Subject: Uncrewed inflatable survey catamaran, six a year

Hello,

We equip hydrographic survey crews on rivers, lakes and harbours. We need an uncrewed, battery-electric inflatable catamaran that we complete with our own instruments for each customer. We expect to take six a year.

The boat travels on a road trailer, so it may be no more than 5.5 m long and 2.5 m wide in any state, and 600 kg ready to work. Working draft must stay under 0.75 m. Crews launch from beaches. Whatever hangs below the hulls must therefore rise above their underside, with nobody aboard. It will also touch bottom: the sonar in its working position must stand 1 kN from ahead, and the propulsion must survive running aground.

Propulsion is 12 kW at 48 V, with at least an hour at full power. Our 58 V, 60 A chargers should refill it within eight hours. If a motor fails, the boat has to come home by itself. One puncture must leave it upright with its electrics dry. Somebody alongside or on shore must be able to stop it without relying on software.

It has to carry:
- a sonar of up to 25 kg, on a 150 mm flange with four M8 screws at 92 x 80 mm, raised and lowered by remote control;
- a radar scanner 488 mm across, on four M8 bolts at 232 x 140 mm, with a clear view ahead;
- two satellite antennas on 5/8-11 UNC studs, at least 1.5 m apart, for heading.

It works in fresh and salt water, in rain and spray, to IP65.

We aim at 60,000 euros a boat without sonar, radar and positioning equipment. Please tell us what you would propose.

Regards,
Survey systems purchasing

**Design reasoning**

**What the trailer, the beach and the riverbed ask**

Three loads size the structure. The first is thrust. I take 1,150 N from each of two propellers at rated torque and 1,570 N at peak, both to be tested. The second is 1 kN on the lowered sonar from ahead. The third is a drive running aground. Six boats a year can't pay for moulds or castings, so the price aim points to flat-cut fabric, sawn tube, laser-cut plate and bought units.

**Tubes that can lose a chamber**

At 600 kg each tube carries 300 kg. A 400 mm tube of this length holds about 0.50 m³. With a third of it flat, 0.33 m³ is left for 0.30 m³ of load, and that side is awash.

I choose 560 mm tubes with centres 1,610 mm apart. Two bulkheads divide each tube into three chambers. The largest loss is the middle one: 0.246 m² x 1.55 m = 0.38 m³ out of about 0.98. Every chamber is strapped to the frame, so none can float away from its load. The skins are coated fabric, cut flat and bonded over tapes. Heavier fabric covers the keel and the top, where ground and frame rub.

**A frame that is clamped together**

One welded frame 3.1 m long would need a large jig and would pull out of square. Instead, four rails of 42.4 x 3.2 mm 6061 pipe are joined by bought clamp tees to four welded yokes and four cross bars. The yokes need only a small jig. Their arms are bent soft and then aged.

The deck is a welded frame of 50 x 50 x 3 box under 5 mm plate, 2,175 x 1,720 mm. It stands on six milled feet clamped to the upper rails.

**Two drives, because nobody is aboard**

A single 12 kW drive has fewer parts, but one fault leaves the boat adrift. Two 6 kW drives stand 350 mm either side of the middle. With one dead, the other holds a straight course at atan(350 / 1,618) = 12° of helm, and 30° is available.

A motor above the water would need a bevel gear under it. I put a frameless motor in a turned 6061 pod and drive the propeller directly: 44 N m x 136 rad/s = 6.0 kW. The 316 shaft runs in two 6005 bearings. Half their static rating of about 6.5 kN may act along the shaft, against 1.57 kN at peak.

The leg is a 50 x 5 tube. At peak thrust its weakest place is the lower steering bush: 1,570 N x 615 mm / 7,245 mm³ = 133 MPa, in 6061-T6 that yields at about 240.

A sealed steering cylinder for each leg has 648 mm² of piston and an arm of at least 73 mm. It gives 150 N m at 32 bar and 300 at 64. I take 150 N m as the need, to be tested.

**Holding reverse thrust, letting go on rock**

The tilt ram must hold the leg when the boat brakes, yet yield when the skeg strikes. Its arm is 81 mm with the leg down. Reverse thrust at peak puts (1,570 N x 0.77 m − 90 N m of weight) / 0.081 m = 13.8 kN on its lock valves. The relief opens at 16 kN, which is (16,000 x 0.081 + 90) / 0.965 = 1.4 kN at the skeg's tip with the propeller stopped, and (1,386 + 1,570 x 0.77) / 0.965 = 2.7 kN against peak thrust ahead. Then the leg kicks up, with up to 167 MPa in its tube at the lower steering bush.

Going astern, the leg is hard against its pad and can't give way. It only springs, until 240 MPa x 7,245 mm³ = 1,739 N m at the lower steering bush. With a bending stiffness of 12,680 N m², it takes 1,739² x 0.615 / (6 x 12,680) = 24 J from a blow at the propeller's hub. At 1 m/s a boat of 600 kg brings 300 J. The autopilot therefore caps speed astern at 0.2 m/s over the ground, and thrust astern at 100 N a propeller unless the boat still runs ahead at over 1 m/s. From there, peak thrust astern would need 600 x 1 / (2 x 1,570) = 0.19 s to stop it, and within that time the cap must take hold. A strike then brings 600 x 0.2² / 2 + 200 N x 0.017 m = 15 J.

Raised by 65°, about 30 kg hangs some 0.75 m out and needs 220 N m; the swivel bracket with its cylinder adds about 20. The ram's 6 kN on 69 mm gives 414.

Thrust ahead twists the aft yoke, so two braces per drive run forward to the deck. I estimate up to 2.4 kN of compression in one brace. A 10 mm plate, 70 deep on average and 1,496 long, pinned at its ends, buckles sideways at π² x 70,000 x 5,833 / 1,496² = 1.8 kN. A 4 mm web welded between each pair turns them into one girder 112 mm wide.

**A sonar that goes straight down**

A hinged pole is simpler to guide. But 25 kg on a 0.8 m arm needs 196 N m, and a latch to hold it against a strike. A vertical slide lifts the same sonar with 245 N plus its own weight. A sealed 1 kN actuator with a self-locking screw does that and holds without power.

Travel is 500 mm. The slide is 60 x 60 x 6 box. Its back plate runs in two grooved acetal strips, with 180 mm still engaged at the bottom. There, 1 kN at the sonar's lowest point bends the slide to about 35 MPa. It pulls each strip with 1 kN x 726 / 180 / 2 = 2.0 kN, or 34 MPa of bearing if one M6 bolt took it all. The two foot cheeks see 62 MPa at their bolts.

The play lets the lowered sonar rock fore and aft by about 0.4 / 180 rad, or 0.13°, and sideways by twice that. The inertial unit therefore sits on the sonar's own sole and measures that movement.

**Antennas over the sonar, radar with a clear view ahead**

The antenna boom stands on the fixed guide, so antennas and sonar share one mounting. The studs are 1,800 mm apart. The mast is two pairs of bent hoops, welded to the aft yokes. The radar's array starts 1,951 mm above the skegs' tips, and the highest thing ahead of the mast reaches 1,787. The front hoop's legs stand well out to the array's sides.

**Four batteries and a stop without software**

At full power the motors draw 2 x 130 A, or 13.3 kW, and the electronics under 1 kW. Three 51.2 V, 90 Ah batteries hold 13.8 kWh, which leaves nothing over an hour. Four hold 18.4 kWh and balance, two to a side.

They sit in boxes of folded 2 mm 5052 with foam seals, breathers and isolators. A lower box holds fuses, contactors and the drive board. The instruments go in a bought transport case, which costs no tooling.

The stop switch on the instrument case, a stop button on each side edge of the deck, a radio stop receiver and a watchdog relay are in series with both contactor coils. Only the watchdog relay needs one of the boat's processors. The switch on the case alone would be a reach of some 0.85 m from the port side, and more from starboard. To the buttons it is (2.23 − 1.72) / 2 = 0.26 m from either side.

Battery pairs are 50 mm² and motor feeds 35 mm², which run down inside the legs. Leads to the battery boxes and drives end in keyed, sealed plugs. The sonar, tilt and steering leads have slack for their travel.

**Building it and taking it apart**

Yokes, bars and feet slide on the rails from the stern, the aft two yokes with the mast welded on. The tubes come up from below and are strapped on. Then follow deck, the mast's instruments, drives, sonar pole, boxes and cases. Each pod is built from its body aft, wired, and closed by its nose. A drive comes off with four plugs, the tilt pin and the ram's eye pin; the tilt ram stays behind with the fifth plug. Zinc anodes on shafts, skegs and sonar foot protect the metal in salt water. In fresh water zinc crusts over and protects little, so a boat that works in both needs anodes of aluminium alloy in their place; the model doesn't have them yet.

**Against the brief**

- Length: met, 4.80 m with the drives down and 4.96 m with them raised. Width: met, 2.23 m over the handles.
- Mass: not shown yet. I estimate 530 kg, or about 550 with a sonar of 25 kg, which leaves only 50 kg below the limit. Bought units, cables and welded parts have to be weighed before release, and then the whole boat.
- Draft: met by estimate, 0.62 m, as the tubes sink about 0.2 m and the skegs reach 0.42 m below them.
- Beaching: met. Raised, the sonar is 90 mm and the pods 150 mm above the hulls' underside. Both still dip in the water when afloat.
- 12 kW at 48 V: met by motor rating. An hour at full power: met, about 1.3 h.
- Charging: met, 360 Ah / 60 A = 6 h.
- Sonar of 25 kg and its flange, radar mounting and view: met. Antennas: met, 1.8 m.
- Sonar strike: to be tested. A blow from the side is the weak case, as it bends the guide's 4 mm legs.
- Grounding of the drives: missed adrift stern first, to be tested under power. Going ahead, it relies on the relief valve. Going astern, the leg can't give way and relies on the autopilot's caps on speed and thrust, which leave 15 J of the 24 J that it bears. With the motors stopped, a current can carry the boat astern faster than √(2 x 24 / 600) = 0.28 m/s, and then a strike can bend the leg. A mount that also yields forward has to be worked out; the model doesn't have one.
- Coming home on one motor: to be tested. The busbars are shared, so a fault there stops both.
- Puncture: to be tested. I expect about 4° of heel and at most 6° of trim.
- Stopping without software: met from alongside, with a stop button within 0.26 m of either side; to be tested from shore. The switch, the buttons and the radio receiver need none of the boat's processors.
- IP65, fresh and salt water: to be tested, with the anodes changed first.
- Price: not costed. Flat-cut fabric, laser-cut plate, sawn tube, bought tees and the bought case serve it.

design.py (build123d, millimetres) builds the pieces and their assembly, and ends with product, the parts list, where each made piece names the folder of its shop programs. Its other words: bodies: what moves as one, the first standing still; joins: how the copies of a body hold; joints: a tree, each at 0 in the pose drawn; stops: copies that meet at the end of a range; loops: pins that close a linkage; cables: drawn only; order: each copy with the way it comes from, and how far; show: about six seconds of the product at work; yearly: how many are made in a year; spec: the ratings, loads, sizes and flows of such a product; drives: what moves each axis; tools: tool points with their payload; balances: it walks, flies, swims or balances. Part 1 of 6:

FILE: design.py
"""Uncrewed survey catamaran: two inflatable tubes under a pipe frame, with two electric outboards and a powered sonar pole.

x points to port, y aft and z up. The skegs touch the floor.
"""

import functools
import math

from build123d import *


SIDES = (-1, 1)  # starboard, port
BOW, STERN = ENDS = (-1, 1)
UP, DOWN, FORE, AFT = (0, 0, 1), (0, 0, -1), (0, -1, 0), (0, 1, 0)
ON_BASE = (Align.CENTER, Align.CENTER, Align.MIN)
CLEAR = {3: 3.4, 4: 4.5, 5: 5.5, 6: 6.6, 8: 9, 10: 11}  # clearance holes
WELD_PLAY = 0.5  # on each side of what goes between two welded plates
PITCH = {3: 0.5, 4: 0.7, 5: 0.8, 6: 1, 8: 1.25, 10: 1.5, 12: 1.75, 16: 2}


def sin(degrees):
    return math.sin(math.radians(degrees))


def cos(degrees):
    return math.cos(math.radians(degrees))


def tan(degrees):
    return math.tan(math.radians(degrees))


def grid(x, y):
    """The four corners of a centred pattern."""
    return [(i * x, j * y) for j in (-1, 1) for i in (-1, 1)]


# ---- Tubes
TUBE_R, TUBE_X, TUBE_Z = 280, 805, 700
SKIN, CHAFE = 1, 2  # coated fabric of the air chambers, and of the chafe layers
SKIN_GAP, TAPE_W = 1, 40  # the panels meet over seam tape inside the chambers
LAP = TAPE_W / 2  # of every tape and strip on what it joins
MID = 1450  # half of the straight length
COLLAR, NOSE_L = 30, 887
TIP_R, NOSE_RISE, NOSE_LEAN, NOSE_POWER = 42, 26, 27, 1.75
CAP_LAP, CAP_WALL, CAP_TAPER = 25, 3, 23
KEEL_EDGE = 236  # the keel strip's edge, below the axis
WEAR_HALF, WEAR_END_L, WEAR_END_LEAN = 135, 490, 2.5
# Three chambers to a tube, each under the frame and strapped to it. With any one empty the boat heels 4 degrees and trims 6, and the boxes stay 330 above the water.
BULKHEAD_Y, BULKHEAD_RISE, BULKHEAD_LAP = (-600, 950), 70, 24
VALVE_HOLE, VALVE_D = 48, 72
MID_VALVE, CONE_VALVE = (105, 52), (445, 41)  # along the panel, and degrees from the top
RING_Y = [-1715 + 1040 * k for k in range(4)]
RING_ANGLE, UPPER_RING_ANGLE, LOWER_RING_ANGLE, BOW_RING_Y = 66, -44, -92, -1625
RING_L, RING_WIRE, PATCH_R, DOUBLER_R = 56, 6, 66, 48
HANDLE_Y, HANDLE_ANGLE = [-1510 + 1365 * k for k in range(3)], 85
TOW_Y, TOW_PATCH, TOW_RING = 2280, (150, 90), (14.5, 2.5)

# ---- Pipe frame: 1 1/4 inch pipe (DN32) in clamp tees
PIPE_D, PIPE_WALL = 42.4, 3.2
PIPE_R = PIPE_D / 2
TEE_R, TEE_NECK, TEE_PIN = 28, 40, 24
RAIL_X, RAIL_FORE, RAIL_AFT = 835, -1625, 1450
RAIL_OFF = TUBE_R + CHAFE + TEE_R  # the tees lie on the wear strip
RAIL_Z = TUBE_Z + math.sqrt(RAIL_OFF**2 - (RAIL_X - TUBE_X) ** 2)
ARM_SLOPE, ARM_TOP, ARM_R, ARM_BEND, ARM_FOOT = 5, 175, 200, 70, 108
ARM_CENTRE = (RAIL_X - ARM_TOP * cos(ARM_SLOPE) + ARM_R * sin(ARM_SLOPE), RAIL_Z - ARM_TOP * sin(ARM_SLOPE) - ARM_R * cos(ARM_SLOPE))
ARM_DROP = ARM_SLOPE + ARM_BEND
LOW_X = ARM_CENTRE[0] - ARM_R * sin(ARM_DROP) - ARM_FOOT * cos(ARM_DROP)
LOW_Z = ARM_CENTRE[1] + ARM_R * cos(ARM_DROP) - ARM_FOOT * sin(ARM_DROP)
UPPER_Z, LOWER_Z = CROSS_Z = (945, 850)
HOOP_Y = (1155, 1415)
YOKE_Y = (-1590, -685, *HOOP_Y)
BAR_Y = (-1200, -220, 345, 860)
STRAP_Y, LOWER_STRAP_Y = (-880, -500, 150, 660, 1285), (-1080, -300, 400, 1000)  # under the deck
# The keel straps run down from the lower rail, so a tube that would swing outboard draws them tight at once, on an arm of 450.
KEEL_STRAP_Y, KEEL_RING_ANGLE, KEEL_RING_LEAN = (-960, -200, 520, 1285), -125, 12  # under the deck and the water
STRAP_W, STRAP_T, STRAP_EYE_R, BUCKLE = 25, 1.5, 4.7, (46, 34, 9)

# ---- Deck
DECK_TOP, DECK_T, DECK_BOX, DECK_WALL = 1115, 5, 50, 3
DECK_FORE, DECK_JOINT, DECK_AFT = -1315, -60, 860
DECK_HALF = RAIL_X + DECK_BOX / 2
DECK_Z = DECK_TOP - DECK_T - DECK_BOX / 2  # middle of the edge frame
WEEP_D, WEEP_X = 8, 750  # the edge frame drains under its aft corners
BEAM_Y = (-630, DECK_JOINT, 460)
FOOT_Y, FOOT_T, ACCESS_D = (-1085, -395, 520), 16, 28
ACCESS_COLLAR, DECK_EYES = (40, 5), [(side * 795, y) for side in SIDES for y in (110, 590)]
SLIT = 4
TREAD_PITCH, TREAD_L, TREAD_W, TREAD_COLS, TREAD_ROWS = 64, 44, 8, 25, 18
SIDE_STOP, SIDE_STOP_AT, SIDE_STOP_SCREWS = (-14, 56, 66, 68), (795, 30), ((0, -22), (0, 22))  # its reach inboard and outboard of the screws, width and height
SIDE_STOP_LEAD, SIDE_STOP_BUTTON_Z = (-28, 0, 10), 36

# ---- Mast
MAST_D, MAST_WALL, MAST_BEND_R = 38, 3, 100
MAST_FOOT_X, MAST_LEAN, SHELF_Z = 760, 14, 1800
MAST_FOOT_Z = RAIL_Z - (RAIL_X - MAST_FOOT_X) * tan(ARM_SLOPE)
TOP_FOOT_X, TOP_LEAN, TOP_Z = 470, 30, 2235
COPE_START = 4  # a notched end is sawn this far from the other tube's axis
HOOP_MID, HOOP_GAP = sum(HOOP_Y) / 2, HOOP_Y[1] - HOOP_Y[0]
RUNG_D, RUNG_Z, GUSSET_Z, GUSSET_W = 32, 1495, 2165, 45
MAST_PLATE_T, SHELF_HALF, TOP_HALF = 6, 190, 135
RADAR_R, RADAR_BASE_H, RADAR_H, RADAR_Y = 244, 58, 268, 1255
RADAR_BOLTS = grid(116, 70)  # four M8, the radar's standard face
RADIO_POST_D, RADIO_POST_L, RADIO_POST_AT = 54, 315, (-88, 1300)
RADIO_PLATE, RADIO_PLATE_Z, RADIO_U = (110, 285), 2432, 119
RADIO, RADIO_SCREWS, ROD_X = (110, 66, 185), grid(43, 70), 22
CAMERA_AT, CAMERA_H, CAMERA_SCREWS = (0, 1240), 80, ((-30, 0), (30, 0))
BRACKET_W, BRACKET_H, BRACKET_FOOT, BRACKET_T, BRACKET_CORNER, CAMERA_LEAD = 92, 130, 45, 4, 12, 14
BRACKET_SCREWS = ((-28, 28), (28, 28))
PROBE_AT = (-160, 1200)
MAST_TIE_Z, STARBOARD_TIE_Z = (1250, 1530, 1680, 1950, 2010, 2110), 1130

# ---- Boxes
BOX_W, BOX_L, BOX_T, BOX_H, LOW_H = 290, 670, 2, 376, 236
BOX_X, BOX_Y, LOW_BOX_X = 572, 452, -250
LID_PLAY, LID_H, GASKET_W = 3, 55, 8
GASKET_T, GASKET_GAP = 6, 4  # closed-cell foam, which the latches squeeze by a third
GRIP_SPAN, GRIP_DOWN = 150, 78
AFT_GRIP_DOWN = 128  # on the battery boxes it lies below the sockets
LATCH_DOWN, KEEPER_LIP = (72, 88), (-62, -56, 9)  # the lip's underside and top from the rim, and its reach
ISOLATOR_Z, ISOLATOR_HOLE, ISOLATOR_SCREWS = 224, 50, grid(27, 27)
POWER_ENTRY, LEAD_GLAND, ENTRY_PLAY = 20, 16, 0.5  # each cable has a socket or a gland of its own
POWER_PLUG, LEAD_PLUG = (POWER_ENTRY, 26, 62, 26), (LEAD_GLAND, 21, 48, 16)  # thread, the plug's diameter, and the reach out from the wall and in
BOX_SOCKETS, DATA_SOCKET = ((78, 303), (115, 303)), (44, 303)  # plus and minus, and the batteries' bus; aft wall
BREATHER_HOLE, BREATHER_AT, LOW_BREATHER_AT, DRAIN_AT = 12.5, (0, 200), (115, 166), (0, 16)  # aft walls, where the boat's trim leads water
LOW_SOCKETS, LOW_LEAD_SOCKETS = ([(34 * (k - 3.5), z) for k in range(8)] for z in (128, 80))  # aft wall
LOW_FRONT_GLANDS = [(x, 90) for x in (40, 70, 100)]
LOW_STOP_GLANDS = [(side * 23, 60) for side in SIDES]  # front wall, for the side stops' leads
CHARGE_AT = (-59, 150)  # in the power box's port wall
BATTERY, BATTERY_Y, BATTERY_BOLTS, BATTERY_POST = (260, 285, 285), (-138, 152), ((-90, -95), (90, 95)), (80, 16)
TERMINAL_FUSE_H = 12  # on each plus post
BATTERY_HANDLE_Y, BATTERY_SOCKETS = 105, [(-35, end * 20, BATTERY[2] + 8) for end in ENDS]
CLINCH_HOLE = 5.4  # for M4 self-clinching nuts inside the walls
PANEL_T, POWER_PANEL, POWER_BOLTS = 6, (260, 600), grid(70, 280)
BOARD, BOARD_AT, BOARD_HOLES, STANDOFF = (230, 120, 1.6), (0, -235), grid(109, 54) + grid(27, 54), 10
FLANGE_T, FLANGE_W = 3, 14  # of the bought units
GLAND_REACH = 10
BATTERY_D, FEED_D, PHASE_D, CHARGE_D = 14, 12, 10, 9  # silicone cables of 50, 35, 25 and 16 mm2
CONTROL_D, MOTOR_D, SUPPLY_D, SIGNAL_D, COAX_D, SONAR_D = 10, 8, 6, 5, 5, 14
TWIN_D = 8  # silicone cable with two cores of 2.5 mm2, inside the case

# ---- Instrument cases
CASE, CASE_Y, CASE_WALL, CASE_R, CASE_LID_H = (752, 610, 285), -619, 6, 36, 82
RIM, RIM_H = 13, 9
BEARER, BEARER_L, CASE_BOLTS, CASE_BOSS = 40, 680, grid(300, 220), 12
CASE_Z = DECK_TOP + BEARER
CASE_TOP = CASE_Z + CASE[2] + CASE_LID_H
FRONT_LATCHES, SIDE_LATCHES = (-240, 0, 240), (-205, 205)
PADLOCK_X, PADLOCK_EYE, WRAP_RIB = 196, (24, 10, 12), (3, 75)  # the ribs' height, and how far they run over the lid
CASE_GLAND_X, CASE_GLAND_Z = (-120, -67, -27, 36, 150), 160
SERVICE_X, PLUG_X, STOP_AT, ELBOW_AT = 4, 88, (252, 138), (-312, 235)
STOP_BOX, STOP_SCREWS = (90, 20), grid(37, 37)
COOLER, COOLER_DEEP, COOLER_AT, COOLER_SCREWS = (170, 120), (70, 90), (-30, 185), grid(94, 69)  # through the aft wall, in and out
AFT_GLAND_X = (-150, 90, 130, 170, 210)  # leads to the power box and the mast
LID_GLAND = (-195, -137)
ENTRY_L = 15  # glands and sockets reach through the wall to a lock nut
CASE_PANEL = (690, 520)
SLIM, SLIM_AT, SLIM_LID_H, SLIM_WALL, SLIM_R = (335, 210, 96), (12, -700), 46, 4, 22
SLIM_SCREWS, SLIM_LATCHES = grid(130, 70), (-100, 100)
# The bought units on their panels: body size, places and number of sockets or studs
CASE_UNITS = {
    "Survey computer": ((230, 170, 70), [(-165, 110)], 7),
    "Sonar interface": ((240, 180, 80), [(150, 110)], 5),
    "Satellite receiver": ((140, 110, 45), [(-230, -70)], 5),
    "Network switch": ((120, 80, 35), [(-65, -50)], 10),
    "Autopilot": ((90, 45, 28), [(75, -50)], 7),
    "Converter 24 V": ((130, 75, 45), [(230, -50)], 2),
    "Converter 12 V": ((130, 75, 45), [(230, -150)], 2),
    "Fuse block": ((100, 50, 35), [(-185, -185)], 4),
    "Fuse block 24 V": ((100, 40, 35), [(72, -122)], 6),
    "Fuse block 12 V": ((70, 40, 35), [(-62, -122)], 4),
    "Terminal block": ((130, 30, 25), [(10, -175)], 7),
    "Fan": ((60, 25, 60), [(-10, 235)], 1),
    "Leak sensor": ((30, 20, 10), [(180, -232)], 1),
}
POWER_UNITS = {
    "Contactor": ((60, 60, 70), [(-65, 190), (65, 190)], 2),
    "Main fuse": ((70, 34, 36), [(-65, 105), (65, 105)], 2),
    "Busbar": ((224, 30, 30), [(0, 25), (0, -25)], 7),
    "Supply fuse": ((30, 24, 22), [(-75, -72), (-10, -72)], 2),
    "Charge fuse": ((50, 24, 26), [(64, -72)], 2),
    "Drive converter": ((200, 70, 55), [(0, -132)], 3),
}
STUDDED = ("Contactor", "Main fuse", "Busbar", "Supply fuse", "Charge fuse", "Fuse block", "Fuse block 24 V", "Fuse block 12 V")
SLIM_UNITS = {"Modem": ((160, 90, 40), [(0, -40)], 3), "Stop receiver": ((70, 50, 28), [(55, 52)], 1)}
SLIM_BOSS, WHIP_BACK, WHIP_L, SMA = 10, 14, 72, (6.35, 8, 25.4 / 36)  # each has a stub antenna on an SMA jack, under the plastic lid
BOARD_PLUGS = {
    "starboard tilt": (-88, 52), "starboard steering": (-48, 52), "control": (0, 52), "port steering": (48, 52), "port tilt": (88, 52),
    "starboard battery": (-92, -52), "starboard pod": (-46, -52), "contactors": (0, -52), "port pod": (46, -52), "port battery": (64, -52), "supply": (88, -52),
    "starboard stop": (-23, -30), "port stop": (23, -30),
}

# ---- Sonar pole
PLATE_T, U_PITCH = 8, PIPE_D + 8
U_REACH, TRANSOM_U_REACH, POST_U_REACH, RADIO_U_REACH = 42, 46, 28, 43  # of the U-bolts' legs, from the pipe's axis
MOUNT_Y = YOKE_Y[0] - PIPE_R  # aft face of the pole plate
MOUNT_HALF, MOUNT_Z, MOUNT_U_X = 92, (740, 990), 68
GUIDE_W, GUIDE_D, GUIDE_WALL, GUIDE_Z = 90, 60, 4, (730, 1347)
GUIDE_Y = MOUNT_Y - PLATE_T  # aft face of the guide
STRIP_T, STRIP_W, STRIP_L, STRIP_Z, STRIP_BACK = 10, 54, 340, 735, GUIDE_WALL  # acetal guide strips, bolted through
STRIP_SCREWS, STRIP_SCREW_BACK = [30 + 70 * k for k in range(5)], 18
RUNNER_W, RUNNER_T, RUNNER_BACK, RUNNER_PLAY, RUNNER_SIDE_PLAY = 72, 6, 43, 0.2, 0.4  # play on each side of the extruded bar, before coating
RUNNER_SCREWS = (140, 340, 540, 720)
SONAR_LEAD_AT, CLIP_SCREW_X = (18, 13, 718), 0  # across, ahead of the slide and high
SLIDE_W, SLIDE_D, SLIDE_WALL, SLIDE_Z = 60, 60, 6, (325, 1075)
SLIDE_Y = GUIDE_Y - RUNNER_BACK - RUNNER_T - SLIDE_D / 2
LIFT_UP, LIFT_DOWN = 340, 160
CHEEK_T, CHEEK_W, CHEEK_L, CHEEK_AHEAD = 6, 46, 445, 7
CHEEK_PLAY = 0.4  # on each side of the slide, before coating; the bolts draw the cheeks in
CHEEK_INSIDE = SLIDE_W / 2 + CHEEK_PLAY
CHEEK_HOLES = [22 + 46 * k for k in range(1, 10)]
CHEEK_BOLTS, ANODE_BOLT = (CHEEK_HOLES[1], CHEEK_HOLES[7]), CHEEK_HOLES[0]  # the anodes are under water
SLIDE_PAD, SLIDE_PAD_AT, EARTH_BOLT_AT = (22, 44, 10), (6, 1050), (-MOUNT_U_X, 756)
SOLE_Z, SOLE_T, SOLE_D, SONAR_BOLTS = 299, 16, 150, grid(46, 40)  # under water
IMU_Y, IMU = -1605, (52, 70, 48)
RAM_Y, RAM_PIN_Z, RAM_END_Z, RAM_NOSE_D = -1522, 1282, 720, 30
RAM_EYE_Z, RAM_EYE_W, RAM_NOSE_Z, ROD_D = 262, 32, 625, 20  # closed, the pins are the stroke and 180 apart
LUG_PLATE, LUG_PLATE_T = (-30, 62), 10  # under the actuator's lugs, from their pin
POST_D, POST_Z, POST_U_Z, POST_BOLT_Z = 28, (1090, 1582), (1170, 1235), 1110
POST_FLAT, POST_SEAT = 3, (15, 2.5)  # a flat on the guide's back keeps the boom's heading
POST_Y = GUIDE_Y - GUIDE_WALL - POST_D / 2 + POST_FLAT
POST_PLATE, BOOM_BOLT_X = (130, 50, 10), 50
STAY_T, STAY_AHEAD, STAY_Z, STAY_SCREWS = 6, 30, 1186, (-24, 24)
STAY_PAD, STAY_PAD_X, STAY_PAD_SCREWS = (122, 48), 75, (-47, 3, 43)
NUT_ACCESS_D = 22  # in the back of the deck's front edge
BOOM_HALF, BOOM_W, BOOM_T, WEB_T, BOOM_H, BOOM_END_H, ANTENNA_X = 918, 40, 6, 3, 62, 22, 900
BOOM_TOP = POST_Z[1] + POST_PLATE[2] + BOOM_H
BOOM_SPACER = (12, 2.5)  # inside the channel
STUD_D, STUD_H, STUD_THREAD, STUD_TPI, STUD_L = 25, 45, 15.875, 11, 16  # 5/8-11 UNC, the survey antenna's standard
TIE_X, POST_TIE_Z, TIE_T, TIE_W = (150, 380, 615, 790), (1410, 1435, 1525), 1.2, 4.8

# ---- Outboards, about the tilt axis
MOTOR_X, TILT_Z, TILT_RANGE, STEER_RANGE = 350, 965, 65, 30
TRANSOM_Y = YOKE_Y[-1] + PIPE_R
TRANSOM_T, TRANSOM_HALF, TRANSOM_FOOT_HALF, TRANSOM_Z, TRANSOM_U_X = 12, 110, 76, (730, 1022), 88
PAD_T, PAD_HALF, PAD_Z, PAD_SCREW_Z, TILT_GAP = 10, 43, (785, 1020), (830, 945), 40
TILT_Y = TRANSOM_Y + TRANSOM_T + PAD_T + TILT_GAP
TILT_CHEEK_T = 20
PIN_D, PIN_PLAY, PIN_THREAD, PIN_END, PIN_RELIEF = 16, 0.04, 12, 21, (9.4, 3.5)  # the plain shank fills both plates, and a nut on each end clamps it
PIN_SHORT, PIN_LEAD_IN, PIN_WASHER = 0.25, 0.6, (13, 24, 2.5)  # short: the shoulder lies so far under the plate's face
BRACE_T, BRACE_Z, BRACE_PIN_Z, BRACE_EYE, BRACE_HOOK = 10, (737, 822), 1030, 22, 10  # the braces take the thrust's moment to the deck
BRACE_KNEE = (HOOP_Y[0] - 55, LOWER_Z - PIPE_R - 1.5)  # where a brace's upper edge starts to rise
BRACE_SLOPE = math.degrees(math.atan2(BRACE_PIN_Z - (BRACE_Z[0] + BRACE_KNEE[1]) / 2, BRACE_KNEE[0] - DECK_JOINT))
BRACE_WEB_T, BRACE_WEB_SPAN, BRACE_WEB_NOTCH = 4, (160, 1120), 44  # along the braces' middle line, from their bolts
TRIM_FOOT, TRIM_EYE = (-5, -295), (67, -58)  # the tilt ram's two pins, aft and up
TRIM_BORE, TRIM_ROD, TRIM_STROKE, TRIM_SPARE = 32, 20, 100, 2  # spare: what the piston keeps in hand with the leg down
TRIM_BUSH, TILT_BUSH, BUSH_GRIP = (18, 25), (20, 32), 0.08  # seat and length; two in each eye of the ram, and two on the tilt axis
BUSH_OVER = 0.16  # a free bush's bore over its nominal size; pressed in, it closes by its grip to E10
STEER_Y, SWIVEL_D, SWIVEL_BORE, SWIVEL_Z = 120, 70, 60, (-150, 51)
TILT_FLANGE, LARGE_WASHER, TILT_SPACER = (28, 2.5), (6.4, 18, 1.6), (32, 6.5)
CHEEK_X = SWIVEL_D / 2 + PLATE_T + TILT_FLANGE[1] + WELD_PLAY
DECK_LUG_X = CHEEK_X + BRACE_T + WELD_PLAY  # the bolts draw the braces' free tips out to the lugs
TILT_GRIP, EYE_GRIP = 2 * (CHEEK_X + TILT_CHEEK_T), SWIVEL_D + 2 * PLATE_T
BUSH_L, BUSH_FLANGE, BUSH_PLAY, SWIVEL_STOCK = 45, 5, 0.5, 0.8  # stock: left in the bore until it is welded
LEG_D, LEG_WALL, LEG_TOP, POD_Z = 50, 5, 80, -770
TILLER_R, TILLER_T, TILLER_HUB, TILLER_DOG, DOG_HOLE = 90, 18, 40, 10, 10.2
TILLER_Z = SWIVEL_Z[1] + BUSH_FLANGE
JACK_PIVOT, JACK_EYE_T = 164, 16  # the cylinder's trunnion lies on the rod's axis, this far from the tiller's pin
JACK_SHELF_Z, JACK_SHELF_T, JACK_PILOT, JACK_SCREWS = 43, 15, 34, grid(30, 30)
JACK_BORE, JACK_ROD, JACK_STROKE = 35, 20, 96  # the piston bottoms at 32 degrees each way; dead centre would be at 61
PIVOT_D, PIVOT_THREAD, PIVOT_THREAD_L = 16, 12, 18  # ISO 7379 shoulder screws
FAIRING_L, FAIRING_RELIEF = 370, (46, 55)  # aft of the leg's axis and above its flange: room for a socket and ratchet, and for the bolts to come out
# The pod's sizes run aft from the leg's axis
POD_D, POD_BORE, POD_PLAY, BODY_HALF, SPIGOT_L = 146, 132, 0.08, 40, 30
POD_SCREW_BACK, POD_SCREW_ANGLES = 10, (45, 135, 225, 315)
POD_STEP_D, POD_STEP_L, POD_STEP_PLAY, POD_LEAD_IN = 135, 15, 0.3, 4  # the shells are wider where the screws pass, so the O-rings miss the holes
O_CORD, O_GROOVE_BACK, O_GROOVE_W, O_GROOVE_D = 3, 21, 4, 127.2
POD_ROOM_D, POD_ROOM_END = 90, 48
POD_FLAT, POD_FLAT_L, POD_BOLTS, POD_BOLT_TAP = 63, 72, grid(27, 26), 17  # flats above and below, for the leg's flange and the skeg's foot
LEG_FLANGE_T, LEG_FLANGE_STOCK, SKEG_FOOT_T = 11, 1, 10
FACE_RING, FACE_GROOVE = (46, 2.5), (3.3, 1.9)  # the O-ring under the leg's flange, and its groove's width and depth
LEAD_HOLE, LEAD_R, LEAD_ANGLES = 16, 36, (30, 70, 110, 150)  # three phases and the Hall sensors, with their lugs and plug
LEG_LEADS, LEG_GLAND = ((-7.5, -3.5), (7.5, -3.5), (0, 9)), 40  # two feeds and the bus, through an M40 gland
BEARING_ID, BEARING_OD, BEARING_W, BEARING_RELIEF = 25, 47, 12, 40  # 6005
SHIM_T, END_FLOAT = 0.5, 0.25  # the shim between the shaft's shoulder and the rear bearing is picked to leave that float
CAN_END, STATOR_AT, STATOR_L, STATOR_BORE, STATOR_STOP = 290, 100, 130, 90, 126
TAIL_END, TAIL_D, SEAL_OD, SEAL_W = 355, 76, 35, 7
NOSE_STRAIGHT, NOSE_ROOM_D = 75, 122
FRONT_BEARING, REAR_BEARING = BODY_HALF + SPIGOT_L - BEARING_W, CAN_END - SPIGOT_L + 2
SHAFT_D, ROTOR_BORE, SHAFT_COLLAR, SHAFT_THREAD = 20, 30, 36, 16
KEY, KEY_AT, KEY_DEPTH = (8, 7, 50), 165, 4  # DIN 6885 A 8 x 7
PROP_D, PROP_PITCH, HUB_AT, HUB_L, SHAFT_END = 320, 250, 358, 62, 460
DRIVE_PIN_D, DRIVE_PIN_AT = 8, 368
CONTROLLER_R, CONTROLLER_SCREWS = 54, (30, 150, 270)
SKEG_ROOT, SKEG_TIP, SKEG_ANODE = (-34, 34), (50, 110), (38, -56)
DISC_ANODE = (47, 10)


# ---------------------------------------------------------------- Shared features


def spot(at, z=UP, x=None):
    """A place, by its origin and the ways of its z and x."""
    return Plane(tuple(at), x_dir=x, z_dir=z).location


def bore(at, along, d, depth):
    """Takes a round hole out of the piece in hand."""
    add(Solid.make_cylinder(d / 2, depth, Plane(tuple(at), z_dir=along)), mode=Mode.SUBTRACT)


def bores(many):
    """Takes several holes, each (at, along, d, depth), out of the piece in hand."""
    add([Solid.make_cylinder(d / 2, depth, Plane(tuple(at), z_dir=along)) for at, along, d, depth in many], mode=Mode.SUBTRACT)


def boss(at, along, d, length):
    """Adds a round boss to the piece in hand."""
    add(Solid.make_cylinder(d / 2, length, Plane(tuple(at), z_dir=along)))


def block(x, y, z, mode=Mode.ADD):
    """Adds a block between three pairs of limits to the piece in hand."""
    x, y, z = sorted(x), sorted(y), sorted(z)
    add(Solid.make_box(x[1] - x[0], y[1] - y[0], z[1] - z[0], Plane((x[0], y[0], z[0]))), mode=mode)


def holes(places, d):
    """Takes round holes out of the sketch in hand."""
    with Locations(*places):
        Circle(d / 2, mode=Mode.SUBTRACT)


def rounded_outline(corners):
    """A face through corners (x, y) or (x, y, radius)."""
    face = Face(Wire.make_polygon([c[:2] for c in corners]))
    for c in corners:
        if len(c) > 2:
            face = face.fillet_2d(c[2], [face.vertices().sort_by_distance((c[0], c[1], 0))[0]])
    return face if face.normal_at().Z > 0 else -face


def turned(corners):
    """A solid of revolution about z through corners (r, z) or (r, z, radius)."""
    with BuildPart() as part:
        with BuildSketch(Plane.XZ):
            add(rounded_outline(corners))
        revolve(axis=Axis.Z)
    return part.part


def pipe(d, wall, start, end):
    """Round tube along z."""
    with BuildPart() as part:
        with BuildSketch(Plane.XY.offset(start)):
            Circle(d / 2)
            Circle(d / 2 - wall, mode=Mode.SUBTRACT)
        extrude(amount=end - start)
    return part.part


def box_tube(w, h, wall, start, end):
    """Box section along z."""
    with BuildPart() as part:
        with BuildSketch(Plane.XY.offset(start)):
            Rectangle(w, h)
            Rectangle(w - 2 * wall, h - 2 * wall, mode=Mode.SUBTRACT)
        extrude(amount=end - start)
    return part.part


def bent_pipe(corners, radius, d, wall):
    """Round tube bent in the x z plane through corners (x, z)."""
    with BuildPart() as part:
        with BuildLine() as path:
            FilletPolyline(*[(x, 0, z) for x, z in corners], radius=radius)
        start, second = (Vector(x, 0, z) for x, z in corners[:2])
        with BuildSketch(Plane(start, x_dir=AFT, z_dir=second - start)):
            Circle(d / 2)
            Circle(d / 2 - wall, mode=Mode.SUBTRACT)
        sweep(path=path.wire())
    return part.part


def notch(at, along, d):
    """Notches the end of the tube in hand for another tube."""
    bore(Vector(at) - Vector(along) * 2.5 * d, along, d, 5 * d)


def plate(corners, t, *bores):
    """A flat plate on z = 0, with bores given as (places, diameter)."""
    with BuildPart() as part:
        with BuildSketch():
            add(rounded_outline(corners))
            for places, d in bores:
                holes(places, d)
        extrude(amount=t)
    return part.part


def oblong(x, y, r):
    """Corners of a rectangle between two pairs of limits."""
    return [(x[0], y[0], r), (x[1], y[0], r), (x[1], y[1], r), (x[0], y[1], r)]


def about(size):
    return (-size / 2, size / 2)


# ---------------------------------------------------------------- Standard parts

HEADS = {  # diameter or width across flats, and height
    "cap": {3: (5.5, 3), 4: (7, 4), 5: (8.5, 5), 6: (10, 6), 8: (13, 8)},
    "button": {4: (7.6, 2.2), 5: (9.5, 2.75), 6: (10.5, 3.3), 8: (14, 4.4)},
    "hex": {6: (10, 4), 8: (13, 5.3), 10: (16, 6.4), 12: (18, 7.5)},
}
NUTS = {4: (7, 3.2, 5), 6: (10, 5.2, 7), 8: (13, 6.8, 9.2), 10: (16, 8.4, 11.4), 12: (18, 10.8, 14.4), 16: (24, 14.8, 19.6)}
SUNK_HEAD = 2.24  # ISO 10642, times the thread


def socket(top, d):
    """The hexagon socket of the screw in hand."""
    key = Face(Wire.make_polygon([(0.4 * d * cos(a), 0.4 * d * sin(a), top) for a in range(0, 360, 60)]))
    add(Solid.extrude(key, (0, 0, -0.35 * d)), mode=Mode.SUBTRACT)


@functools.cache
def make_screw(kind, d, length):
    with BuildPart() as part:
        boss((0, 0, 0), DOWN, d, length)
        if kind == "hex":
            with BuildSketch():
                RegularPolygon(HEADS[kind][d][0] / 2, 6, major_radius=False)
            extrude(amount=HEADS[kind][d][1])
        elif kind == "sunk":
            add(turned([(0, 0), (SUNK_HEAD * d / 2, 0), (0, -SUNK_HEAD * d / 2)]))
            socket(0, d)
        elif kind == "set":
            socket(0, d * 0.7)
        else:
            across, high = HEADS[kind][d]
            shoulder, crown = (0.9, 0.45) if kind == "cap" else (0.2, 0.24)
            add(turned([(0, 0), (across / 2, 0), (across / 2, shoulder * high), (crown * across, high), (0, high)]))
            socket(high, d)
    return part.part


@functools.cache
def make_lock_nut(d):
    flats, high, over = NUTS[d]
    with BuildPart() as part:
        with BuildSketch():
            RegularPolygon(flats / 2, 6, major_radius=False)
        extrude(amount=high)
        boss((0, 0, high), UP, 0.92 * flats, over - high)
        bore((0, 0, 0), UP, d, over)
    return part.part


def make_ring(inside, outside, high):
    """A washer, bearing ring, seal or collar."""
    return pipe(outside, (outside - inside) / 2, 0, high)


def make_dowel(d, length):
    return turned([(0, 0), (0.4 * d, 0), (d / 2, 0.1 * d), (d / 2, length - 0.1 * d), (0.4 * d, length), (0, length)])


def make_u_bolt(grip, d, reach):
    """Round a pipe along x, with its legs toward +z."""
    r = (grip + d) / 2
    with BuildPart() as part:
        with BuildLine() as path:
            Line((0, -r, reach), (0, -r, 0))
            ThreePointArc((0, -r, 0), (0, 0, -r), (0, r, 0))
            Line((0, r, 0), (0, r, reach))
        with BuildSketch(Plane((0, -r, reach))):
            Circle(d / 2)
        sweep(path=path.wire())
    return part.part


def make_gland(thread, cable, reach):
    high = min(1.5 * thread, 40)
    with BuildPart() as part:
        boss((0, 0, 0), DOWN, thread, reach)
        with BuildSketch():
            RegularPolygon(0.6 * thread, 6, major_radius=False)
        extrude(amount=5)
        add(turned([(0, 5), (0.56 * thread, 5), (0.56 * thread, high, 0.15 * thread), (0, high)]))
        if cable:
            bore((0, 0, -reach), UP, cable, 3 * thread)
    return part.part


def make_gland_nut(thread):
    with BuildPart() as part:
        with BuildSketch():
            RegularPolygon(0.64 * thread, 6, major_radius=False)
            Circle(thread / 2, mode=Mode.SUBTRACT)
        extrude(amount=6)
    return part.part


SOCKET_FLANGE, SOCKET_NOSE, SOCKET_KEY = 4, 22, (3, 1.2)


def socket_nose(thread, play, mode):
    """The keyed nose of a wall socket, or its room in the plug."""
    r, (key_w, key_h) = thread / 2 - 1.5 + play, SOCKET_KEY
    add(Solid.make_cylinder(r, SOCKET_NOSE), mode=mode)
    block(about(key_w + 2 * play), (0, r + key_h), (0, SOCKET_NOSE), mode)


def make_wall_socket(thread, _across, _out, inside):
    """On the wall z = 0, with its terminal behind it."""
    with BuildPart() as part:
        with BuildSketch():
            RegularPolygon(0.6 * thread, 6, major_radius=False)
        extrude(amount=SOCKET_FLANGE)
        boss((0, 0, 0), DOWN, thread, GLAND_REACH)
        boss((0, 0, 0), DOWN, thread / 2 + 2, inside)
        socket_nose(thread, 0, Mode.ADD)
    return part.part


def make_cable_plug(thread, across, out, _inside):
    """Latched on its socket; pulling the waisted sleeve frees it."""
    r, boot = across / 2, 0.65 * out
    with BuildPart() as part:
        add(turned([(0, SOCKET_FLANGE), (r, SOCKET_FLANGE), (r, 12), (r - 1, 15), (r - 1, boot - 8), (r, boot - 5), (r, boot), (0.42 * thread, out), (0, out)]))
        socket_nose(thread, 0.1, Mode.SUBTRACT)
    return part.part


def make_drain_valve():
    """Lets water out and none in."""
    return turned([(3.5, -10), (6, -10), (6, 0), (8.5, 0), (8.5, 4), (6, 5), (5, 14), (3.5, 14)])


def make_breather():
    return turned([(0, -10), (6, -10), (6, 0), (8.5, 0), (8.5, 7, 2), (0, 8)])


def make_plug(d, wall):
    """A domed rubber plug for round tube, drawn at its free size."""
    r = d / 2 - wall + 0.4
    return turned([(0, -18), (r - 1.5, -18), (r, -15), (r, 0), (d / 2, 0), (d / 2, 10, 9), (0, 13)])


def make_disc_anode():
    (d, t), r = DISC_ANODE, CLEAR[8] / 2
    return turned([(r, 0), (d / 2, 0), (d / 2, 3), (11, t), (r, t)])


def make_clinch_nut():
    """Its knurled shank is pressed into the wall above z = 0."""
    return turned([(2, -2), (4, -2), (4, 0), (CLINCH_HOLE / 2 + 0.04, 0), (CLINCH_HOLE / 2 + 0.04, 1.8), (2, 1.8)])


def make_tie(d, leads_w, leads_h):
    """A cable tie round a tube and the leads on its +x side."""
    far = d / 2 + leads_h
    wrap = math.degrees(math.atan2(leads_w / 2, far) + math.acos(d / 2 / math.hypot(leads_w / 2, far)))

    def outline(off):
        r, corner = d / 2 + off, (far + off, leads_w / 2 + off)
        return Face(Wire([
            Edge.make_three_point_arc((r * cos(wrap), r * sin(wrap)), (-r, 0), (r * cos(wrap), -r * sin(wrap))),
            *Wire.make_polygon([(r * cos(wrap), -r * sin(wrap)), (corner[0], -corner[1]), corner, (r * cos(wrap), r * sin(wrap))], close=False).edges(),
        ]))

    with BuildPart() as part:
        with BuildSketch():
            add(outline(TIE_T))
            add(outline(0), mode=Mode.SUBTRACT)
        extrude(amount=TIE_W / 2, both=True)
    return part.part


# ---------------------------------------------------------------- Tubes


def nose_ring(x):
    """The tapered end's section, x beyond the seam: height of its centre, radius, lean and taper."""
    s = max(x - COLLAR, 0) / NOSE_L
    r, lean = TUBE_R - (TUBE_R - TIP_R) * s**NOSE_POWER, NOSE_LEAN * s * (2 - s)
    taper = (TUBE_R - TIP_R) * NOSE_POWER * s ** (NOSE_POWER - 1) / NOSE_L * cos(lean)
    return TUBE_R + NOSE_RISE * s**2.5 - r * cos(lean), r, lean, taper


def nose_plane(x):
    z, _, lean, _ = nose_ring(x)
    return Plane((x, 0, z), x_dir=(sin(lean), 0, -cos(lean)), z_dir=(cos(lean), 0, sin(lean)))


def nose_point(x, angle):
    z, r, lean, _ = nose_ring(x)
    return Vector(x - r * cos(angle) * sin(lean), r * sin(angle), z + r * cos(angle) * cos(lean))


def nose_spot(reach, angle):
    """The place on the tapered end's surface, reach beyond the seam and angle from the top toward +y."""
    x = reach
    for _ in range(30):
        x += reach - nose_point(x, angle).X
    along, around = nose_point(x + 1, angle) - nose_point(x - 1, angle), nose_point(x, angle + 1) - nose_point(x, angle - 1)
    return spot(nose_point(x, angle), along.cross(around), along * (-1 if angle > 0 else 1))


@functools.cache
def nose(off):
    """The tapered end as a solid, off outside the skin; it begins a little before the seam."""
    first, last, rings = -40, COLLAR + NOSE_L, []
    for k in range(25):
        x = first + (last - first) * k / 24
        _, r, _, taper = nose_ring(x)
        end = off if k == 24 else 0
        rings.append(Wire.make_circle(r + off * math.hypot(1, taper) - end * taper, nose_plane(x).offset(end)))
    return Solid.make_loft(rings)


KEEL_PLANE = Plane((0, 0, -KEEL_EDGE), x_dir=(cos(NOSE_LEAN), 0, sin(NOSE_LEAN)), z_dir=(-sin(NOSE_LEAN), 0, cos(NOSE_LEAN)))
TIP_PLANE = nose_plane(COLLAR + NOSE_L)
CHAFER_L = KEEL_PLANE.to_local_coords(TIP_PLANE.origin).X - CAP_LAP - 0.5
KEEL_ANGLE = math.degrees(math.acos(KEEL_EDGE / TUBE_R))
WEAR_ANGLE = math.degrees(math.asin(WEAR_HALF / (TUBE_R + CHAFE / 2)))
GAP_ANGLE, TAPE_ANGLE = (math.degrees(width / 2 / TUBE_R) for width in (SKIN_GAP, TAPE_W))


def wedge(half_angle, way):
    """A sector of the plane about +y (way 1) or -y (way -1)."""
    far = 2 * TUBE_R
    return rounded_outline([(0, 0), (far * sin(half_angle), way * far * cos(half_angle)), (-far * sin(half_angle), way * far * cos(half_angle))])


def make_tube_skin():
    along, angle = MID_VALVE
    with BuildPart() as part:
        with BuildSketch(Plane.YZ):
            Circle(TUBE_R)
            Circle(TUBE_R - SKIN, mode=Mode.SUBTRACT)
            add(wedge(GAP_ANGLE, -1), mode=Mode.SUBTRACT)
        extrude(amount=MID, both=True)
        bore((along, 0, 0), (0, -sin(angle), cos(angle)), VALVE_HOLE, 2 * TUBE_R)
    return part.part


def tape(r, half):
    """A length of seam tape along x, on the floor of a tube of that radius."""
    with BuildPart() as part:
        with BuildSketch(Plane.YZ):
            Circle(r)
            Circle(r - SKIN, mode=Mode.SUBTRACT)
            add(wedge(TAPE_ANGLE, -1), mode=Mode.INTERSECT)
        extrude(amount=half, both=True)
    return part.part


def make_skin_tape():
    """Backs the skin's long seam, between the two seam bands."""
    return tape(TUBE_R - SKIN, MID - LAP)


def make_seam_band():
    """Backs the ring seam between the skin and the gores. Its ends meet at the keel, between the tapes and under a lap strip."""
    with BuildPart() as part:
        with BuildSketch(Plane.YZ):
            Circle(TUBE_R - SKIN)
            Circle(TUBE_R - 2 * SKIN, mode=Mode.SUBTRACT)
            add(wedge(GAP_ANGLE, -1), mode=Mode.SUBTRACT)
        extrude(amount=LAP, both=True)
    return part.part


def make_lap_strip():
    """Seals a crossing of seams from inside: it lies across the band and laps each tape that ends there."""
    return tape(TUBE_R - 2 * SKIN, 2 * LAP)


def make_gore(hand, valved):
    """One side of a tapered end, toward +y (hand 1) or -y. Its seams run along the top and under the chafer."""
    valve = Plane(nose_spot(CONE_VALVE[0], hand * CONE_VALVE[1]))
    with BuildPart() as part:
        add(nose(0))
        add(nose(-SKIN), mode=Mode.SUBTRACT)
        block((0, 2 * NOSE_L), (hand * SKIN_GAP / 2, hand * 2 * TUBE_R), about(4 * TUBE_R), Mode.INTERSECT)
        if valved:
            bore(valve.offset(10).origin, -valve.z_dir, VALVE_HOLE, 30)
    return part.part


def make_gore_tape():
    """Backs the gores' seam, from the band along the top, round the tip and back along the keel."""
    with BuildPart() as part:
        add(nose(-SKIN))
        add(nose(-2 * SKIN), mode=Mode.SUBTRACT)
        block((LAP, 2 * NOSE_L), about(TAPE_W), about(4 * TUBE_R), Mode.INTERSECT)
    return part.part


def bulkhead_form(off, start):
    """The bulkhead's outside, grown by off, with a step where it crosses the skin's tape."""
    r, top = TUBE_R - SKIN + off, BULKHEAD_LAP + BULKHEAD_RISE + off
    with BuildPart() as part:
        add(turned([(0, start), (r, start), (r, BULKHEAD_LAP + 10 + off, 12 + off), (60, top, 60 + off), (0, top)]))
        with BuildSketch(Plane.XY.offset(start)):
            add(wedge(TAPE_ANGLE - math.degrees(off / TUBE_R), -1))
            Circle(r - SKIN, mode=Mode.SUBTRACT)
        extrude(amount=top - start, mode=Mode.SUBTRACT)
    return part.part


def make_bulkhead():
    """A shallow dish; its flange is bonded to the skin and its tape all round."""
    with BuildPart() as part:
        add(bulkhead_form(0, 0))
        add(bulkhead_form(-SKIN, -1), mode=Mode.SUBTRACT)
    return part.part


def make_keel_strip():
    with BuildPart() as sector:
        with BuildSketch(Plane.YZ):
            Circle(TUBE_R)
            add(wedge(KEEL_ANGLE, -1), mode=Mode.INTERSECT)
        extrude(amount=MID + 2 * COLLAR, both=True)
        for end in ENDS:
            split(bisect_by=Plane((end * (MID - 0.5), 0, -KEEL_EDGE), z_dir=(end * cos(NOSE_LEAN), 0, sin(NOSE_LEAN))), keep=Keep.BOTTOM)
    with BuildPart() as part:
        thicken(sector.faces().filter_by(GeomType.CYLINDER), amount=CHAFE)
    return part.part


def make_nose_chafer():
    """The black bottom where it rises to the tip, drawn below the plane of its edge."""
    with BuildPart() as part:
        add(KEEL_PLANE.to_local_coords(nose(CHAFE)))
        add(KEEL_PLANE.to_local_coords(nose(0)), mode=Mode.SUBTRACT)
        block((0.5, CHAFER_L), about(4 * TUBE_R), (-2 * TUBE_R, 0), Mode.INTERSECT)
    return part.part


def make_wear_strip():
    with BuildPart() as part:
        with BuildSketch(Plane.YZ):
            Circle(TUBE_R + CHAFE)
            Circle(TUBE_R, mode=Mode.SUBTRACT)
            add(wedge(WEAR_ANGLE, 1), mode=Mode.INTERSECT)
        extrude(amount=MID, both=True)
    return part.part


WEAR_PLANE = Plane((0, 0, TUBE_R * cos(WEAR_ANGLE)), x_dir=(cos(WEAR_END_LEAN), 0, sin(WEAR_END_LEAN)), z_dir=(-sin(WEAR_END_LEAN), 0, cos(WEAR_END_LEAN)))


def make_wear_end():
    """It narrows toward the tip; drawn above the plane of its edge."""
    with BuildPart() as part:
        add(WEAR_PLANE.to_local_coords(nose(CHAFE)))
        add(WEAR_PLANE.to_local_coords(nose(0)), mode=Mode.SUBTRACT)
        block((2, WEAR_END_L), about(2 * TUBE_R), (0, TUBE_R), Mode.INTERSECT)
    return part.part


def make_tip_cap():
    """A bumper over the gores' closed tip."""
    r = TIP_R + CAP_WALL + 0.5
    rim, point = r + CAP_LAP * tan(CAP_TAPER), r / tan(CAP_TAPER)
    ball = r / cos(CAP_TAPER)
    centre = point - ball / sin(CAP_TAPER)
    with BuildPart() as part:
        with BuildSketch(Plane.XZ):
            with BuildLine():
                Polyline((0, centre + ball), (0, -CAP_LAP), (rim, -CAP_LAP), (r, 0))
                RadiusArc((r, 0), (0, centre + ball), -ball)
            make_face()
        revolve(axis=Axis.Z)
        add(TIP_PLANE.to_local_coords(nose(0.1)), mode=Mode.SUBTRACT)
        add(turned([(0, -1), (TIP_R - 8, -1), (TIP_R - 10, 10), (16, 24), (0, 26)]), mode=Mode.SUBTRACT)
    return part.part


def tube_below(r):
    """The tube under a patch, which lies on z = 0 with x along the tube."""
    return Solid.make_cylinder(r, 600, Plane((-300, 0, -TUBE_R), x_dir=DOWN, z_dir=(1, 0, 0)))


RING_BAR, RING_HALF = (0, 14, 9), 27


def make_ring_patch():
    """A patch, its doubler, and the webbing loop with two stitched ridges."""
    with BuildPart() as part:
        for r, layers in ((PATCH_R, 1), (DOUBLER_R, 2)):
            add(Solid.make_cylinder(r, 30, Plane.XY.offset(-20)) & tube_below(TUBE_R + layers * CHAFE))
        block(about(38), (-34, RING_BAR[1]), (-5, 5))
        for y in (-26, -8):
            block(about(38), (y - 2, y + 2), (5, 7))
        boss(Vector(RING_BAR) - (19, 0, 0), (1, 0, 0), 16, 38)
        bore(Vector(RING_BAR) - (19, 0, 0), (1, 0, 0), RING_WIRE + 0.4, 38)
        add(tube_below(TUBE_R), mode=Mode.SUBTRACT)
    return part.part


def make_d_ring():
    with BuildPart() as part:
        with BuildSketch(Plane.XY):
            add(rounded_outline([(-RING_HALF, 0, 6), (RING_HALF, 0, 6), (RING_HALF, RING_L, 26), (-RING_HALF, RING_L, 26)]))
        path = part.pending_faces.pop().outer_wire()
        part.pending_face_planes.clear()
        with BuildSketch(Plane(path @ 0, z_dir=path % 0)):
            Circle(RING_WIRE / 2)
        sweep(path=path)
    return part.part


def make_carry_handle():
    with BuildPart() as part:
        with BuildSketch(Plane.XY.offset(-20)):
            RectangleRounded(290, 124, 18)
        extrude(amount=30)
        add(tube_below(TUBE_R + CHAFE), mode=Mode.INTERSECT)
        for end in ENDS:
            boss((end * 96, 0, -5), UP, 62, 9)
        with BuildSketch(Plane.XZ):
            add(rounded_outline([(-108, 0), (108, 0), (84, 28, 30), (-84, 28, 30)]))
            add(rounded_outline([(-98, -1), (98, -1), (79, 22, 24), (-79, 22, 24)]), mode=Mode.SUBTRACT)
        extrude(amount=19, both=True)
        add(tube_below(TUBE_R), mode=Mode.SUBTRACT)
    return part.part


def make_valve():
    with BuildPart() as part:
        add(turned([(0, -6), (VALVE_D / 2, -6), (VALVE_D / 2, 4, 2), (0, 6)]))
        add(tube_below(TUBE_R), mode=Mode.SUBTRACT)
        boss((0, 0, 1), DOWN, VALVE_HOLE - 2, 30)
        with BuildSketch(Plane.XY.offset(3)):
            Circle(31)
            with PolarLocations(36, 8):
                Circle(9, mode=Mode.SUBTRACT)
        extrude(amount=10)
        bore((0, 0, 2), DOWN, 22, 35)
    return part.part


TOW_PLANE, TOW_LOOP = Plane(nose_spot(TOW_Y - MID, 180)), 2 * CHAFE + 4


def make_tow_patch():
    """Heavy fabric that follows the chafer, with a webbing loop for the ring."""
    with BuildPart() as outline:
        with BuildSketch(Plane.XY.offset(-40)):
            RectangleRounded(*TOW_PATCH, 36)
        extrude(amount=60)
    with BuildPart() as part:
        add(TOW_PLANE.to_local_coords(nose(2 * CHAFE)))
        add(outline.part, mode=Mode.INTERSECT)
        block(about(60), about(10), (-2, TOW_LOOP))
        boss((0, -5, TOW_LOOP), AFT, 14, 10)
        bore((0, -5, TOW_LOOP), AFT, 2 * TOW_RING[1] + 2, 10)
        add(TOW_PLANE.to_local_coords(nose(CHAFE)), mode=Mode.SUBTRACT)
    return part.part


def make_tow_eye():
    with BuildPart() as part:
        with Locations(Pos(0, 0, TOW_LOOP + TOW_RING[0]) * Rot(0, 90, 0)):
            Torus(*TOW_RING)
    return part.part


# ---------------------------------------------------------------- Frame


def make_rail():
    return pipe(PIPE_D, PIPE_WALL, RAIL_FORE, RAIL_AFT)


BAR_HALF = RAIL_X - TEE_NECK


def make_cross_bar():
    with BuildPart() as part:
        add(pipe(PIPE_D, PIPE_WALL, -BAR_HALF, BAR_HALF))
        for end in ENDS:
            bore((-PIPE_D, 0, end * (BAR_HALF - TEE_PIN)), (1, 0, 0), CLEAR[6], 2 * PIPE_D)
    return part.part


def arm_corners(back):
    """The yoke arm's centre line, back short of each rail."""
    reach = ARM_TOP + ARM_R * tan(ARM_BEND / 2)
    top = [(RAIL_X - k * cos(ARM_SLOPE), RAIL_Z - k * sin(ARM_SLOPE)) for k in (back, reach)]
    return [*top, (LOW_X + back * cos(ARM_DROP), LOW_Z + back * sin(ARM_DROP))]


def make_yoke_arm():
    with BuildPart() as part:
        add(bent_pipe(arm_corners(TEE_NECK), ARM_R, PIPE_D, PIPE_WALL))
        for x, z in arm_corners(TEE_NECK + TEE_PIN)[::2]:
            bore((x, -PIPE_D, z), AFT, CLEAR[6], 2 * PIPE_D)
    return part.part


def cross_meeting(z):
    """Where a cross tube at that height meets the arm, and the arm's slope in the middle of the seam."""
    slope = math.degrees(math.acos((z - ARM_CENTRE[1]) / ARM_R))
    slope += (ARM_DROP - slope) / 6
    x, high = ARM_CENTRE[0] - ARM_R * sin(slope), ARM_CENTRE[1] + ARM_R * cos(slope)
    return x + (z - high) / tan(slope), slope

def cross_notches(z):
    reach, slope = cross_meeting(z)
    return [((0, 0, end * reach), (sin(slope), 0, end * cos(slope))) for end in ENDS]


def make_cross_tube(z):
    """Along z, with x up."""
    half = cross_meeting(z)[0] - COPE_START
    with BuildPart() as part:
        add(pipe(PIPE_D, PIPE_WALL, -half, half))
        for at, along in cross_notches(z):
            notch(at, along, PIPE_D)
    return part.part


def make_tee():
    """A clamp tee: the rail along y, the spigot toward +x."""
    with BuildPart() as part:
        boss((0, -23, 0), AFT, 2 * TEE_R, 46)
        boss((0, 0, 0), (1, 0, 0), PIPE_D, TEE_NECK)
        boss((TEE_NECK, 0, 0), (1, 0, 0), PIPE_D - 2 * PIPE_WALL - 0.2, 45)
        with BuildSketch(Plane.XY.offset(6)):
            SlotOverall(76, 36)
        extrude(amount=24, taper=8)
        for end in ENDS:
            with BuildSketch(Plane.XY.offset(30)):
                with Locations((end * 23, 0)):
                    RegularPolygon(7.5, 6)
            extrude(amount=8)
        bore((0, -30, 0), AFT, PIPE_D, 60)
        bore((TEE_NECK + TEE_PIN, -30, 0), AFT, 6, 60)
    return part.part


def belt_runs(wheels):
    """The straight runs of a band that goes anticlockwise round wheels (centre, radius); a wheel of negative radius lies outside it."""
    runs = []
    for (a, ra), (b, rb) in zip(wheels, wheels[1:] + wheels[:1]):
        out = (b - a).normalized().rotate(Axis.Z, -math.degrees(math.acos((ra - rb) / (b - a).length)))
        runs.append((a + out * ra, b + out * rb))
    return runs


def belt(wheels, off):
    """The face inside that band, grown by off."""
    runs = belt_runs([(centre, r + off) for centre, r in wheels])
    return Face(Wire([edge for (a, b), (c, _) in zip(runs, runs[1:] + runs[:1]) for edge in (Edge.make_line(a, b), Edge.make_tangent_arc(b, b - a, c))]))


def strap_eye(way, lean, angle=UPPER_RING_ANGLE):
    """Where a strap turns round an inboard ring that points up (way 1) or down the tube's side; from the tube's axis, outboard and up."""
    reach = RING_L - 1.4
    return Vector(way * (RING_BAR[1] + reach * cos(lean)), TUBE_R + RING_BAR[2] + reach * sin(lean)).rotate(Axis.Z, -angle)


STRAP_LEAN = -6
UPPER_STRAP = [(strap_eye(1, STRAP_LEAN), STRAP_EYE_R), (Vector(0, 0), -TUBE_R - CHAFE - STRAP_T), (Vector(RAIL_X - TUBE_X, RAIL_Z - TUBE_Z), PIPE_R)]
LOWER_STRAP = [(Vector(LOW_X - TUBE_X, LOW_Z - TUBE_Z), PIPE_R), (strap_eye(-1, 0), STRAP_EYE_R)]
KEEL_STRAP = [(strap_eye(1, KEEL_RING_LEAN, KEEL_RING_ANGLE), STRAP_EYE_R), LOWER_STRAP[0]]


def make_cam_strap(wheels):
    """Drawn tight round a rail and through a D-ring, with its buckle on the outer run; the tube's axis is z."""
    a, b = belt_runs(wheels)[-1]
    with BuildPart() as part:
        with BuildSketch():
            add(belt(wheels, STRAP_T))
            add(belt(wheels, 0), mode=Mode.SUBTRACT)
        extrude(amount=STRAP_W / 2, both=True)
        with Locations(spot((a + b) / 2, (b - a).cross(Vector(UP)), b - a)):
            Box(*BUCKLE, align=ON_BASE)
    return part.part


# ---------------------------------------------------------------- Deck

DECK_MID, DECK_L = (DECK_FORE + DECK_AFT) / 2, DECK_AFT - DECK_FORE
FRONT_PLATE_Y = (DECK_FORE + DECK_JOINT) / 2
TREAD_BLANKS = [(x, CASE_Y + y) for x, y in CASE_BOLTS]


def mitred(half):
    """A length of the deck's edge along z, outside toward +x."""
    with BuildPart() as part:
        add(box_tube(DECK_BOX, DECK_BOX, DECK_WALL, -half - DECK_BOX, half + DECK_BOX))
        for end in ENDS:
            split(bisect_by=Plane((DECK_BOX / 2, 0, end * half), z_dir=(-1, 0, end)), keep=Keep.BOTTOM)
    return part.part


def make_deck_side():
    with BuildPart() as part:
        add(mitred(DECK_L / 2))
        for y in FOOT_Y:
            bore((0, 0, y - DECK_MID), (1, 0, 0), ACCESS_D, DECK_BOX)
            bore((0, 0, y - DECK_MID), (-1, 0, 0), CLEAR[8], DECK_BOX)
    return part.part


def make_access_collar():
    return make_ring(ACCESS_D, *ACCESS_COLLAR)


def make_deck_eye():
    """An M6 eye bolt for lashings."""
    with BuildPart() as part:
        add(turned([(0, -16), (3, -16), (3, 0), (8, 0), (7, 5), (0, 5)]))
        with Locations(Pos(0, 0, 13) * Rot(0, 90, 0)):
            Torus(9, 2.5)
    return part.part


STAY_SCREW_X = [side * (STAY_PAD_X + x) for side in SIDES for x in STAY_PAD_SCREWS]


def make_deck_front():
    with BuildPart() as part:
        add(mitred(DECK_HALF))
        for x in STAY_SCREW_X:
            bore((0, 0, x), (1, 0, 0), CLEAR[6], DECK_BOX)
            bore((0, 0, x), (-1, 0, 0), NUT_ACCESS_D, DECK_BOX)
    return part.part


def make_deck_back():
    with BuildPart() as part:
        add(mitred(DECK_HALF))
        for side in SIDES:
            bore((0, 0, side * WEEP_X), (0, -1, 0), WEEP_D, DECK_BOX)
    return part.part


def make_deck_beam():
    return box_tube(DECK_BOX, DECK_BOX, DECK_WALL, DECK_BOX - DECK_HALF, DECK_HALF - DECK_BOX)
